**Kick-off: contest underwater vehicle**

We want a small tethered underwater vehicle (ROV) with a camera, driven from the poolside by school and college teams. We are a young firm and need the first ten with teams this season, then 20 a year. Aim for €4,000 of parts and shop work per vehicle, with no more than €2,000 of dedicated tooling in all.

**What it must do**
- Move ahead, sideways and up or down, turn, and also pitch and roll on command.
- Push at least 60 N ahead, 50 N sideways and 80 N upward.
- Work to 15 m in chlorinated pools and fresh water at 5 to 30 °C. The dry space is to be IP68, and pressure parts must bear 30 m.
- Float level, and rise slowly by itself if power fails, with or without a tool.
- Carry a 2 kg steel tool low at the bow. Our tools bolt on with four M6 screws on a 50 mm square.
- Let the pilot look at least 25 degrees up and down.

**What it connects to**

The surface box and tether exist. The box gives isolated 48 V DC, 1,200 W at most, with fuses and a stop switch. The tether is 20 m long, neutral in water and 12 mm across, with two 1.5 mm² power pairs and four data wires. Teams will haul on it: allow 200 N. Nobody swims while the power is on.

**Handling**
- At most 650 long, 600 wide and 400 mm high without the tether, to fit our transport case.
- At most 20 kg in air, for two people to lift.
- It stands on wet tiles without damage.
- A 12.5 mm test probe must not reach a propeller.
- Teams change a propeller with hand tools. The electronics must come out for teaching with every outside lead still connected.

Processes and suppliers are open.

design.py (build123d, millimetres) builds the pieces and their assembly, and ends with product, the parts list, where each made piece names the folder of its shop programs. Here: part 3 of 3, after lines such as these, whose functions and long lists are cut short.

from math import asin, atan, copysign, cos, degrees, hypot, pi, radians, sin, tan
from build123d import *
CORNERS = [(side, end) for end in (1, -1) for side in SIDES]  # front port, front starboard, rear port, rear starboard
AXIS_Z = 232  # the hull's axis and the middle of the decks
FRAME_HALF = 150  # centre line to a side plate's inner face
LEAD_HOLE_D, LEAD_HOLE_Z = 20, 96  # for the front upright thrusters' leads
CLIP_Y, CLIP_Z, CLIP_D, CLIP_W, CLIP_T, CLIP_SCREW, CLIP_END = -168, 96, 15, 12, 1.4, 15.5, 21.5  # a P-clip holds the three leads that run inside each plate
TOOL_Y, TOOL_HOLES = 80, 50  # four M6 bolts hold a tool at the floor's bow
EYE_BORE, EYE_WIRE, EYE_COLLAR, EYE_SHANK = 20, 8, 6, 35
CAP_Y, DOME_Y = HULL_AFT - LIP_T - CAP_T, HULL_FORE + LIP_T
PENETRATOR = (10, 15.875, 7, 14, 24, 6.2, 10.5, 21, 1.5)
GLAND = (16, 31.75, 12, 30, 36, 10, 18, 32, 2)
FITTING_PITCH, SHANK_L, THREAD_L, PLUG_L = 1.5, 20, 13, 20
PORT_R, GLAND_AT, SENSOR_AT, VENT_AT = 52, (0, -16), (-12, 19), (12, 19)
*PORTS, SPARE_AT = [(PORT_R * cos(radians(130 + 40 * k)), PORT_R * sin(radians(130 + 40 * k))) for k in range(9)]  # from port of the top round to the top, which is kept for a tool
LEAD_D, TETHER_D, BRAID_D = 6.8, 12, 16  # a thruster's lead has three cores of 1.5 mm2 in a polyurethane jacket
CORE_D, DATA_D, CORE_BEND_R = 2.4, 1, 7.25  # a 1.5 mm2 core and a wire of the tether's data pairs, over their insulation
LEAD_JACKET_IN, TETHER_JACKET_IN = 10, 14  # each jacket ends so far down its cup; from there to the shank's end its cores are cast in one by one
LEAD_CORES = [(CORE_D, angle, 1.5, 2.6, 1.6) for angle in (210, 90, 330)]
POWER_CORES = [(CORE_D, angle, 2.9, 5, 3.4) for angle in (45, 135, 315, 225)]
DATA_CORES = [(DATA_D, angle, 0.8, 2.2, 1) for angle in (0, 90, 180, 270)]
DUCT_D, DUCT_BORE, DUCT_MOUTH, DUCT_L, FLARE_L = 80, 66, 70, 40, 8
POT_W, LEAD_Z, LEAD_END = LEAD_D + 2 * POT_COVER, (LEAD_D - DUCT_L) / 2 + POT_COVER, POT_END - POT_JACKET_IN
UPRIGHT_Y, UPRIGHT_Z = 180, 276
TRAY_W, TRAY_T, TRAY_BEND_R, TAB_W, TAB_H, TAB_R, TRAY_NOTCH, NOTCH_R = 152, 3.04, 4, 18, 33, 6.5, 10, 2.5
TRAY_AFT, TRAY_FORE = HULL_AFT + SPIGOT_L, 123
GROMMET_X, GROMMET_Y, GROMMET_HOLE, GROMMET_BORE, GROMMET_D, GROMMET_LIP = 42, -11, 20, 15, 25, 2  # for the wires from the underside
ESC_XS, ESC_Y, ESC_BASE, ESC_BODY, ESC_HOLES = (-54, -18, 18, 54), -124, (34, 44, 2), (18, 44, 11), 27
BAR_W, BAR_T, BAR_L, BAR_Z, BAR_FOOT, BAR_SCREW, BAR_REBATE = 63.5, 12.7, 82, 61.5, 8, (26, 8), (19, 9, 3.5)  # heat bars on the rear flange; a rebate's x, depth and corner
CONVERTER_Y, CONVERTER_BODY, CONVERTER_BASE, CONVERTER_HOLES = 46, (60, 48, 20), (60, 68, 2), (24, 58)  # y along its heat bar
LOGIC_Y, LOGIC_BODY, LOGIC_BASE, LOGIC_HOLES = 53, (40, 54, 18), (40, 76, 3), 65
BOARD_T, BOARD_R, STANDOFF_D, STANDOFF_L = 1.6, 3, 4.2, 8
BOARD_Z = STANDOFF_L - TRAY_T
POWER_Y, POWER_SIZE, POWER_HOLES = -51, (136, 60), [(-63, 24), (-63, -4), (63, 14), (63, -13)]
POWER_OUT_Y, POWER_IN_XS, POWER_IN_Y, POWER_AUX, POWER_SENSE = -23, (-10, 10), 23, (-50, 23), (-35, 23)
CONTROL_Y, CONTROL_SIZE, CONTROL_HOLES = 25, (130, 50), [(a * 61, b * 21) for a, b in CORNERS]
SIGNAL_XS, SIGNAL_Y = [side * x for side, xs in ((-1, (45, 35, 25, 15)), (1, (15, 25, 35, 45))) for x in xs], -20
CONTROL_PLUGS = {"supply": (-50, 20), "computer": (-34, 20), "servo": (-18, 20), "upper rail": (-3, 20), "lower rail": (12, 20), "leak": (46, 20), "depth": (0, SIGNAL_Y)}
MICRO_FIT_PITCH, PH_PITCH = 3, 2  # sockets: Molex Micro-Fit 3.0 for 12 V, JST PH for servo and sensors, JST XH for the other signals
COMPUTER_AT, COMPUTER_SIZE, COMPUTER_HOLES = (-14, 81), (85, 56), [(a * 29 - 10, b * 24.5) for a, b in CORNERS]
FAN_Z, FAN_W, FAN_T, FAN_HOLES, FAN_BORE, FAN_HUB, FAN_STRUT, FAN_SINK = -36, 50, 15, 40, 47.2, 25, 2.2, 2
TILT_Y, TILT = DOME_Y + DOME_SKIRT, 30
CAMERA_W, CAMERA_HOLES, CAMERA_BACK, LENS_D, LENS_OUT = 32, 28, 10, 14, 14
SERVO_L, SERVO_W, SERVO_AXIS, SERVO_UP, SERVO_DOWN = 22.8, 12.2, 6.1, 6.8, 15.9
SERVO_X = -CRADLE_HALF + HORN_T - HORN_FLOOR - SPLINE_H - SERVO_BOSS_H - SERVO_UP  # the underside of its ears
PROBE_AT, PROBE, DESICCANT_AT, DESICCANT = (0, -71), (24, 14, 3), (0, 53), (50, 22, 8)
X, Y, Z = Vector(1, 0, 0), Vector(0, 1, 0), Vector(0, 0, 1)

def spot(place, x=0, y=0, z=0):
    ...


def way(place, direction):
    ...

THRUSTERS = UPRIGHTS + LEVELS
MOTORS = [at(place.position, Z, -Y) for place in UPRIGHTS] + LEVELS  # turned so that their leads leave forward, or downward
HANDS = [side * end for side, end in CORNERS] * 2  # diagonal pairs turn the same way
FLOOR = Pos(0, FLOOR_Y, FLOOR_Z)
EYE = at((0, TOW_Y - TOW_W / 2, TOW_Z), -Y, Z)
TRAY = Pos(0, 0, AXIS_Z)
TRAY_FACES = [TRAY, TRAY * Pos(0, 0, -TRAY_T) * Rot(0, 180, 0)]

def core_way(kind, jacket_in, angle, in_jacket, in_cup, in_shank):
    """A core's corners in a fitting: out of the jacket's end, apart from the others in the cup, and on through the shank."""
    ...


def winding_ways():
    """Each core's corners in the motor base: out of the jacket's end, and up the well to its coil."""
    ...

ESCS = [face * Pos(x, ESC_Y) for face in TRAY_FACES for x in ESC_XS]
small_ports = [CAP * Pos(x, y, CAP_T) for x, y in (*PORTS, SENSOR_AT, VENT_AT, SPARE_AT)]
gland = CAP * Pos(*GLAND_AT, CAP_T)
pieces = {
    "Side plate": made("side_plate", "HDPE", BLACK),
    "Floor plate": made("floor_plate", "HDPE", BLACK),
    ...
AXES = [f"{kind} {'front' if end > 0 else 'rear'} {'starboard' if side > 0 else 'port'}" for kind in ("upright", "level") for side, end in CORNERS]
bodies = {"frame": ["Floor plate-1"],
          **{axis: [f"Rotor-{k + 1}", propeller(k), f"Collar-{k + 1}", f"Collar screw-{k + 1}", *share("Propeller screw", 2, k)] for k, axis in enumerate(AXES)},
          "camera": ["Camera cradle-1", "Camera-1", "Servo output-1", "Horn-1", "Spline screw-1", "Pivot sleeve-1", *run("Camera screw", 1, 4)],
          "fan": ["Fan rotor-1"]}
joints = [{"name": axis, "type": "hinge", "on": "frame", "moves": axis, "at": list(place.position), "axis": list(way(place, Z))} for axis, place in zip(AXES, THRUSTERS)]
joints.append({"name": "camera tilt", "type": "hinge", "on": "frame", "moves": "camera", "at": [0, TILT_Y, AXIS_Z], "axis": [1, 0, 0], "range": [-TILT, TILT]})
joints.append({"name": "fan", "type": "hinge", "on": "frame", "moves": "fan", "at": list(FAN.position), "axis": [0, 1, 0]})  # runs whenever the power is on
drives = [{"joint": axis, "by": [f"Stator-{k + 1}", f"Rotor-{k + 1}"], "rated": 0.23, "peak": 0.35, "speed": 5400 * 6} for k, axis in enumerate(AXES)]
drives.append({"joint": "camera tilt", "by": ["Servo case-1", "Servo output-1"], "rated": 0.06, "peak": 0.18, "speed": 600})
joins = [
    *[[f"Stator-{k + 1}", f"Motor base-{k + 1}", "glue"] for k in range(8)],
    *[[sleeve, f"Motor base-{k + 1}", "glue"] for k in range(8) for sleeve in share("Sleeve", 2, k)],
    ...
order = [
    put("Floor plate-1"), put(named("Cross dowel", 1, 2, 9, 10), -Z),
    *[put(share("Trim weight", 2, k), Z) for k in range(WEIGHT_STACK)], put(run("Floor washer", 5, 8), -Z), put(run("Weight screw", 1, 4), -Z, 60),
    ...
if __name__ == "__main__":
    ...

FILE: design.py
    def cable(d, finish, corners, radius=None, first="frame"):
        """Laid from corner to corner, each rounded by the radius, or as widely as its neighbours allow."""
        points = [Vector(corner) for corner in corners]
        legs = [b - a for a, b in zip(points, points[1:])]
        turns = [False, *[a.get_angle(b) > 0.1 for a, b in zip(legs, legs[1:])], False]
        room = [leg.length * (0.5 if turns[k] and turns[k + 1] else 1) - 0.5 for k, leg in enumerate(legs)]
        stops = [(points[0], legs[0])]
        for k, corner in enumerate(points[1:-1]):
            cut = min(room[k], room[k + 1], (radius or 1000) * tan(radians(legs[k].get_angle(legs[k + 1]) / 2)))
            if turns[k + 1]:  # a point in a straight run holds the cable straight up to there
                stops += [(corner - legs[k].normalized() * cut, legs[k]), (corner + legs[k + 1].normalized() * cut, legs[k + 1])]
        stops.append((points[-1], legs[-1]))
        return {"d": d, "finish": finish, "through": [[first if k == 0 else "frame", list(point), list(leg.normalized())] for k, (point, leg) in enumerate(stops)]}

    def inside(d, finish, corners, face=TRAY, first="frame"):
        return cable(d, finish, [spot(face, *corner) for corner in corners], 3.6 * d, first)

    def thruster_lead(k, port, stern_loop):
        """From its potting, out through the duct's notch, to the clip, round its loop and into its penetrator's cup."""
        side, end = CORNERS[k % 4]
        start = [spot(MOTORS[k], -r, 0, LEAD_Z) for r in (LEAD_END, DUCT_D / 2, 66)]

        def clipped(angle):
            seat = Vector(FRAME_HALF - CLIP_T - CLIP_D / 2, CLIP_Y, CLIP_Z) + X.rotate(Axis.Y, angle) * (CLIP_D - LEAD_D) / 2
            return [seat + Y * along for along in (32, CLIP_W / 2, -CLIP_W / 2, -32)]

        way_aft = {
            (True, 1): [(204, 238, 170), (196, UPRIGHT_Y, LEAD_HOLE_Z), (124, UPRIGHT_Y, LEAD_HOLE_Z), (124, -40, 72), *clipped(120)],
            (True, -1): [(196, -114, 150), (180, -92, 96), (146, -100, 92), *clipped(0)],  # in by the rear low window
            (False, 1): [(186, 70, 72), (138, 40, 80), (138, -70, 104), *clipped(240)],  # in by the front low window
            (False, -1): [],  # held at its duct only
        }[k < 4, end]
        into_cup = [spot(small_ports[port], z=PENETRATOR[4] + out) for out in (28, 0, -LEAD_JACKET_IN)]
        return cable(LEAD_D, "black rubber", [*start, *[(side * a, b, c) for a, b, c in way_aft], *stern_loop, *into_cup])

    def potted_core(place, kind, jacket_in, cast_in, finish, onward=(), straight=0):
        """From its jacket's end through a fitting's potting, straight on behind the shank, and onward inside the hull."""
        d, *lies = cast_in
        *potted, shank_end = [spot(place, *corner) for corner in core_way(kind, jacket_in, *lies)]
        return cable(d, finish, [*potted, shank_end + Y * straight, *onward], CORE_BEND_R)

    def lead_cores(port):
        """A lead's three cores, from its penetrator past the tray's tab to its speed controller."""
        (x, z), esc = PORTS[port], ESCS[(1, 0, 7, 6, 5, 4, 3, 2)[port]]
        return [potted_core(small_ports[port], PENETRATOR, LEAD_JACKET_IN, cast_in, colour,
                            [spot(esc, 0, -ESC_BODY[1] / 2 - aft, 6) + X * (3.5 * n - copysign(3, x)) for aft in (16, 0)], 12 if n else 12 + copysign(2.5, z))
                for n, cast_in, colour in zip((-1, 0, 1), LEAD_CORES, PHASES)]

    stern_loops = [  # each thruster's penetrator, and the slack of its lead, which lets cap and tray be drawn right out of the tube, by 440
        (7, [(-64, -224, 90), (68, -142, 74), (142, -196, 100), (96, -282, 138), (54, -296, 228)]),
        (4, [(104, -256, 70), (44, -274, 24), (26, -178, 20), (38, -120, 54), (56, -152, 110), (32, -278, 122)]),
        (2, [(-78, -236, 106), (12, -166, 98), (-54, -118, 20), (-118, -206, 56), (-86, -272, 166)]),
        (6, [(120, -292, 116), (156, -292, 28), (146, -196, 16), (102, -192, 98), (92, -308, 186)]),
        (3, [(-14, -220, 118), (24, -126, 100), (-74, -92, 76), (-110, -188, 100), (-60, -266, 154)]),
        (1, [(80, -292, 88), (28, -260, 16), (-22, -168, 30), (-104, -208, 96), (-88, -282, 196)]),
        (0, [(-234, -62, 62), (-200, -128, 6), (-182, -246, 124), (68, -208, 102), (2, -290, 244)]),
        (5, [(180, -280, 32), (156, -132, 16), (258, -186, 88), (178, -294, 72), (92, -294, 130), (70, -294, 176)]),
    ]
    PADS = BOARD_Z + BOARD_T
    ESC_FRONT, LOGIC_AFT = ESC_Y + ESC_BODY[1] / 2, LOGIC_Y - LOGIC_BODY[1] / 2
    CONVERTER_AFT, CONVERTER_FORE = (TRAY_AFT + CONVERTER_Y + end * CONVERTER_BODY[1] / 2 for end in (-1, 1))
    CONVERTER_Z = BAR_Z - CONVERTER_BODY[2] / 2
    POLES = ((1, "red plastic"), (-1, "black plastic"))
    PHASES = ("blue plastic", "green plastic", "white plastic")
    TETHER_X, TETHER_Z = GLAND_AT
    JACKET_END, SHANKS_END = CAP_Y - GLAND[4] + TETHER_JACKET_IN, CAP_Y + SHANK_L
    SOCKETS_X = COMPUTER_AT[0] + COMPUTER_SIZE[0] / 2 + 1
    OUT_Y, IN_Y, AUX_Y, SENSE_Y, HEADER_Y = POWER_Y + POWER_OUT_Y, POWER_Y + POWER_IN_Y, POWER_Y + POWER_AUX[1], POWER_Y + POWER_SENSE[1], CONTROL_Y + SIGNAL_Y
    FAN_LEADS_Y, FAN_LEADS_Z = TRAY_FORE - FAN_T + 1, -FAN_Z - TRAY_T
    KNOT = (60, -368, 60)  # the strain line, 185 long, takes the braid here; the bare tether is 300 long, and stays slack whichever way the pull goes

    def plug(name, z=PADS, dx=0):
        return (CONTROL_PLUGS[name][0] + dx, CONTROL_Y + CONTROL_PLUGS[name][1], z)

    def into_plug(name, z, dx):
        return [plug(name, z, dx), plug(name, PADS, dx)]

    def drop(x, y, z):
        """Over a socket at height z, and down into it."""
        return [(x, y, z), (x, y, PADS)]

    def through_grommet(side, outward, along, *heights):
        return [(side * (GROMMET_X + outward), GROMMET_Y + along, z) for z in heights]

    def off_controller(x, z, rise):
        """Out of a speed controller's front, and away from the tray."""
        return [(x, ESC_FRONT, z), (x, ESC_FRONT + 9, z), (x, ESC_FRONT + 9, rise)]

    # 48 V, 25 A: from the surface box, whose supply is isolated; its 40 A fuse, its insulation monitor and its latching stop switch each cut everything.
    #   Two 1.5 mm2 pairs of the 20 m tether, each with a 20 A fuse, feed the two converters; 42 V arrive. The tether's foam jacket makes it neutral in water, at 113 g a metre.
    # 12 V, 2 x 60 A: each converter feeds one power board through two XT60 plugs, and each board two upright and two level thrusters: 30 A in a dive or a run, 44 A as it starts.
    #   Each board's shunt and divider go by a three-core cable to the control board, which holds the rail to 42 A; each converter then loses 21 W, and its heat bar keeps it 20 K over the water.
    # 12 V, 15 A a thruster: power board, 20 A fuse, XT30 plug, 30 A speed controller that limits at 22 A, three bullet plugs, lead of 3 x 1.5 mm2, stator.
    #   The longest lead, 1.35 m, loses 0.5 V and 8 W at 14.5 A, and 0.8 V at 22 A; its cores bear the fuse's current in the dry hull too.
    #   Speeds fall in 0.2 s, so that the water brakes the propellers; a suppressor on each board takes what a motor still feeds back.
    # 12 V, 1.5 A: logic converter, fed from the lower pair, to the control board. 5 V, 2 A: its regulator, for controller, servo and computer; 3.3 V for inertial unit and depth sensor.
    # 12 V, 0.12 A: lower power board, 2 A fuse, fan; it gives the other 35 W of heat to the tube. The same outlet on the upper board is free for a tool.
    # Signals: control board to each speed controller (pulse and ground) and the servo, depth sensor (I2C), leak probe, computer (serial); camera (USB) and tether (Ethernet) to the computer.
    # Plugs: a lead fits only sockets of its own pin-out. Micro-Fit 2: 12 V. XH 2: pulses. XH 3: a rail's volts and amperes. XH 4: computer. PH 2: leak probe. PH 3: servo. PH 4: depth sensor.
    cables = [
        cable(TETHER_D, "#d9d23c plastic", [(TETHER_X, JACKET_END, AXIS_Z + TETHER_Z), (TETHER_X, -392, AXIS_Z + TETHER_Z), (72, -280, 44), KNOT], 40),
        cable(BRAID_D, "#8d9a38 plastic", [KNOT, (68, -446, 70), (82, -530, 85), (112, -614, 110), (160, -692, 140), (224, -772, 170), (300, -850, 200)]),  # the tether goes on in its braid
        cable(8, "#2b3a4a plastic", [spot(EYE, EYE_WIRE / 2, 0, EYE_COLLAR + EYE_BORE - 2), (4, -230, 96), KNOT]),  # strain line from the eye bolt to the braid
        *[thruster_lead(k, port, loop) for k, (port, loop) in enumerate(stern_loops)],
        cable(13, "black rubber", [(-226, -77, 49), (-221, -87, 40)]),  # a sleeve on the rear port lead
        *[wire for port in range(len(PORTS)) for wire in lead_cores(port)],
        *[cable(CORE_D, colour, [spot(motor, *corner) for corner in corners], CORE_BEND_R) for motor in MOTORS for corners, colour in zip(winding_ways(), PHASES)],  # a lead's cores, up to the winding
        *[inside(2.6, colour, [*off_controller(x + pole * 2.5, 6, 33), *drop(x + pole * 2.5, OUT_Y, 33)], face) for face in TRAY_FACES for x in ESC_XS for pole, colour in POLES],
        *[inside(2.2, "white plastic", [*off_controller(x + copysign(7, x), 5, 40), (x + copysign(7, x), SENSE_Y, 40), *drop(SIGNAL_XS[n], HEADER_Y, 40)]) for x, n in zip(ESC_XS, (0, 2, 5, 7))],
        *[inside(2.2, "white plastic", [*off_controller(x + side * 7, -8, -43), *through_grommet(side, -4, along, -43, 28), *drop(SIGNAL_XS[n], HEADER_Y, 28)])
          for x, (n, side, along) in zip(ESC_XS, ((1, -1, 2), (3, -1, -2), (4, 1, -2), (6, 1, 2)))],
        *[inside(4, colour, [(x + pole * 3.6, CONVERTER_FORE, z), *drop(x + pole * 3.6, IN_Y, z)], face)
          for face, z in zip(TRAY_FACES, (CONVERTER_Z, CONVERTER_Z - TRAY_T)) for x in POWER_IN_XS for pole, colour in POLES],
        *[potted_core(gland, GLAND, TETHER_JACKET_IN, cast_in, colour, [spot(TRAY, pole * 5, y, up * CONVERTER_Z) for y in (TRAY_AFT - 8, CONVERTER_AFT)], 14)
          for cast_in, (up, (pole, colour)) in zip(POWER_CORES, [(up, pole) for up in (1, -1) for pole in POLES])],
        *[potted_core(gland, GLAND, TETHER_JACKET_IN, cast_in, "orange plastic") for cast_in in DATA_CORES],  # behind the potting the data pairs are sleeved again
        *[inside(1.6, colour, [(20, CONVERTER_AFT, pole - CONVERTER_Z), (20, TRAY_AFT + 10, pole - CONVERTER_Z), (38, TRAY_AFT + 10, pole - CONVERTER_Z), (38, OUT_Y, pole - 58),
                               (12 - pole, -10, pole - 58), (12 - pole, 12, -12), (12 - pole, LOGIC_AFT, -12)]) for pole, colour in POLES],
        *[inside(1.6, colour, [(-12, LOGIC_AFT, pole - 14), (-12, 14, pole - 14), *through_grommet(-1, 3 - pole, 0, pole - 14, 34 + pole), (pole - 56, -2, 34 + pole), *into_plug("supply", 34, pole * MICRO_FIT_PITCH / 2)])
          for pole, colour in POLES],
        inside(2.5, "grey plastic", [*reversed(drop(POWER_SENSE[0], SENSE_Y, 46)), plug("upper rail", 46), plug("upper rail")]),
        inside(2.5, "grey plastic", [*[(-POWER_SENSE[0], SENSE_Y, -TRAY_T - z) for z in (PADS, 30)], *through_grommet(1, 4, 0, -TRAY_T - 30, 46), plug("lower rail", 46), plug("lower rail")]),
        inside(3, "blue plastic", [(0, SHANKS_END, TETHER_Z), (0, TRAY_AFT + 1, TETHER_Z), (0, TRAY_AFT + 5, 38), (0, IN_Y, 38), (20, 30, 58), (SOCKETS_X + 22, COMPUTER_AT[1] - 18, 44),
                                   (SOCKETS_X + 22, COMPUTER_AT[1] - 18, 13), (SOCKETS_X, COMPUTER_AT[1] - 18, 13)]),
        *[inside(1.2, colour, [(-FAN_W / 2, FAN_LEADS_Y, FAN_LEADS_Z + pole), (-58 + pole, FAN_LEADS_Y, FAN_LEADS_Z + pole), (-58 + pole, 80, 40), (-58 + pole, -14, 40),
                               *drop(POWER_AUX[0] + pole * MICRO_FIT_PITCH / 2, AUX_Y, 30)], TRAY_FACES[1]) for pole, colour in POLES],
        inside(2.5, "grey plastic", [plug("computer"), plug("computer", 36), (-34, COMPUTER_AT[1] + 24.5, 36), (-34, COMPUTER_AT[1] + 24.5, PADS + 8.5)]),
        inside(2.5, "grey plastic", [(SENSOR_AT[0], SHANKS_END, SENSOR_AT[1]), (SENSOR_AT[0], TRAY_AFT, SENSOR_AT[1]), (0, ESC_Y, 32), plug("depth", 32), plug("depth")]),
        *[inside(1.2, colour, [(PROBE[0] / 2, TRAY_FORE - 1.5, PROBE_AT[1] - pole), (32 + pole, TRAY_FORE - 1.5, PROBE_AT[1] - pole), (32 + pole, TRAY_FORE - 1.5, 28),
                               *into_plug("leak", 28, pole * PH_PITCH / 2)]) for pole, colour in POLES],
        *[inside(1.2, colour, [(x, TILT_Y + SERVO_AXIS, 0), (x, TILT_Y + 14, 0), (x, TILT_Y + 14, 16), (x, TRAY_FORE - 4, 20), (x, 96, 30), *into_plug("servo", 30, k * PH_PITCH)])
          for k, colour in ((-1, "brown plastic"), (0, "red plastic"), (1, "orange plastic")) for x in [SERVO_X - 12 + k * 1.3]],
        inside(3, "black plastic", [(0, TILT_Y - CAMERA_BACK - 4, 0), (0, TILT_Y - 36, 0), (0, TILT_Y - 54, -12), (0, TRAY_FORE + 10, 20), (6, COMPUTER_AT[1] + 19, 30),
                                    (SOCKETS_X + 18, COMPUTER_AT[1] + 19, 42), (SOCKETS_X + 18, COMPUTER_AT[1] + 19, 14), (SOCKETS_X, COMPUTER_AT[1] + 19, 14)], first="camera"),
    ]

    def thrust(upright, level, fan):
        """Where the propellers and the fan stand after so many turns; positive turns lift the vehicle, or drive it ahead."""
        return {"fan": 360 * fan, **{axis: 360 * hand * turns for axis, hand, turns in zip(AXES, HANDS, [upright] * 4 + level)}}

    product = {
        "name": "Tethered ROV with eight thrusters", "yearly": 20, "balances": True,
        "pieces": pieces, "bodies": bodies, "joints": joints, "drives": drives, "joins": joins, "order": order, "cables": cables,
        "tools": [{"on": "Floor plate-1", "at": list(spot(FLOOR, 0, TOOL_Y)), "payload_kg": 2}],
        "show": [
            {"move": thrust(-3, [0, 0, 0, 0], 2), "seconds": 1.2, "steady": True},
            {"move": {**thrust(-4, [4, 4, 4, 4], 5), "camera tilt": -TILT}, "seconds": 1.8, "steady": True},
            {"move": {**thrust(-5, [7, 1, 7, 1], 8), "camera tilt": TILT}, "seconds": 1.8, "steady": True},
            {"move": {**thrust(-2, [8, 2, 8, 2], 10), "camera tilt": 0}, "seconds": 1.2, "steady": True}],
        "spec": {"grams": 17500, "volts": 48, "watts": 1200, "ip": 68,
                 "loads": [{"on": "Eye bolt-1", "newtons": 200, "way": [0, -1, 0.3]}, *[{"on": f"Duct-{k + 1}", "newtons": 40, "way": list(way(place, Z))} for k, place in enumerate(THRUSTERS)]]},
    }
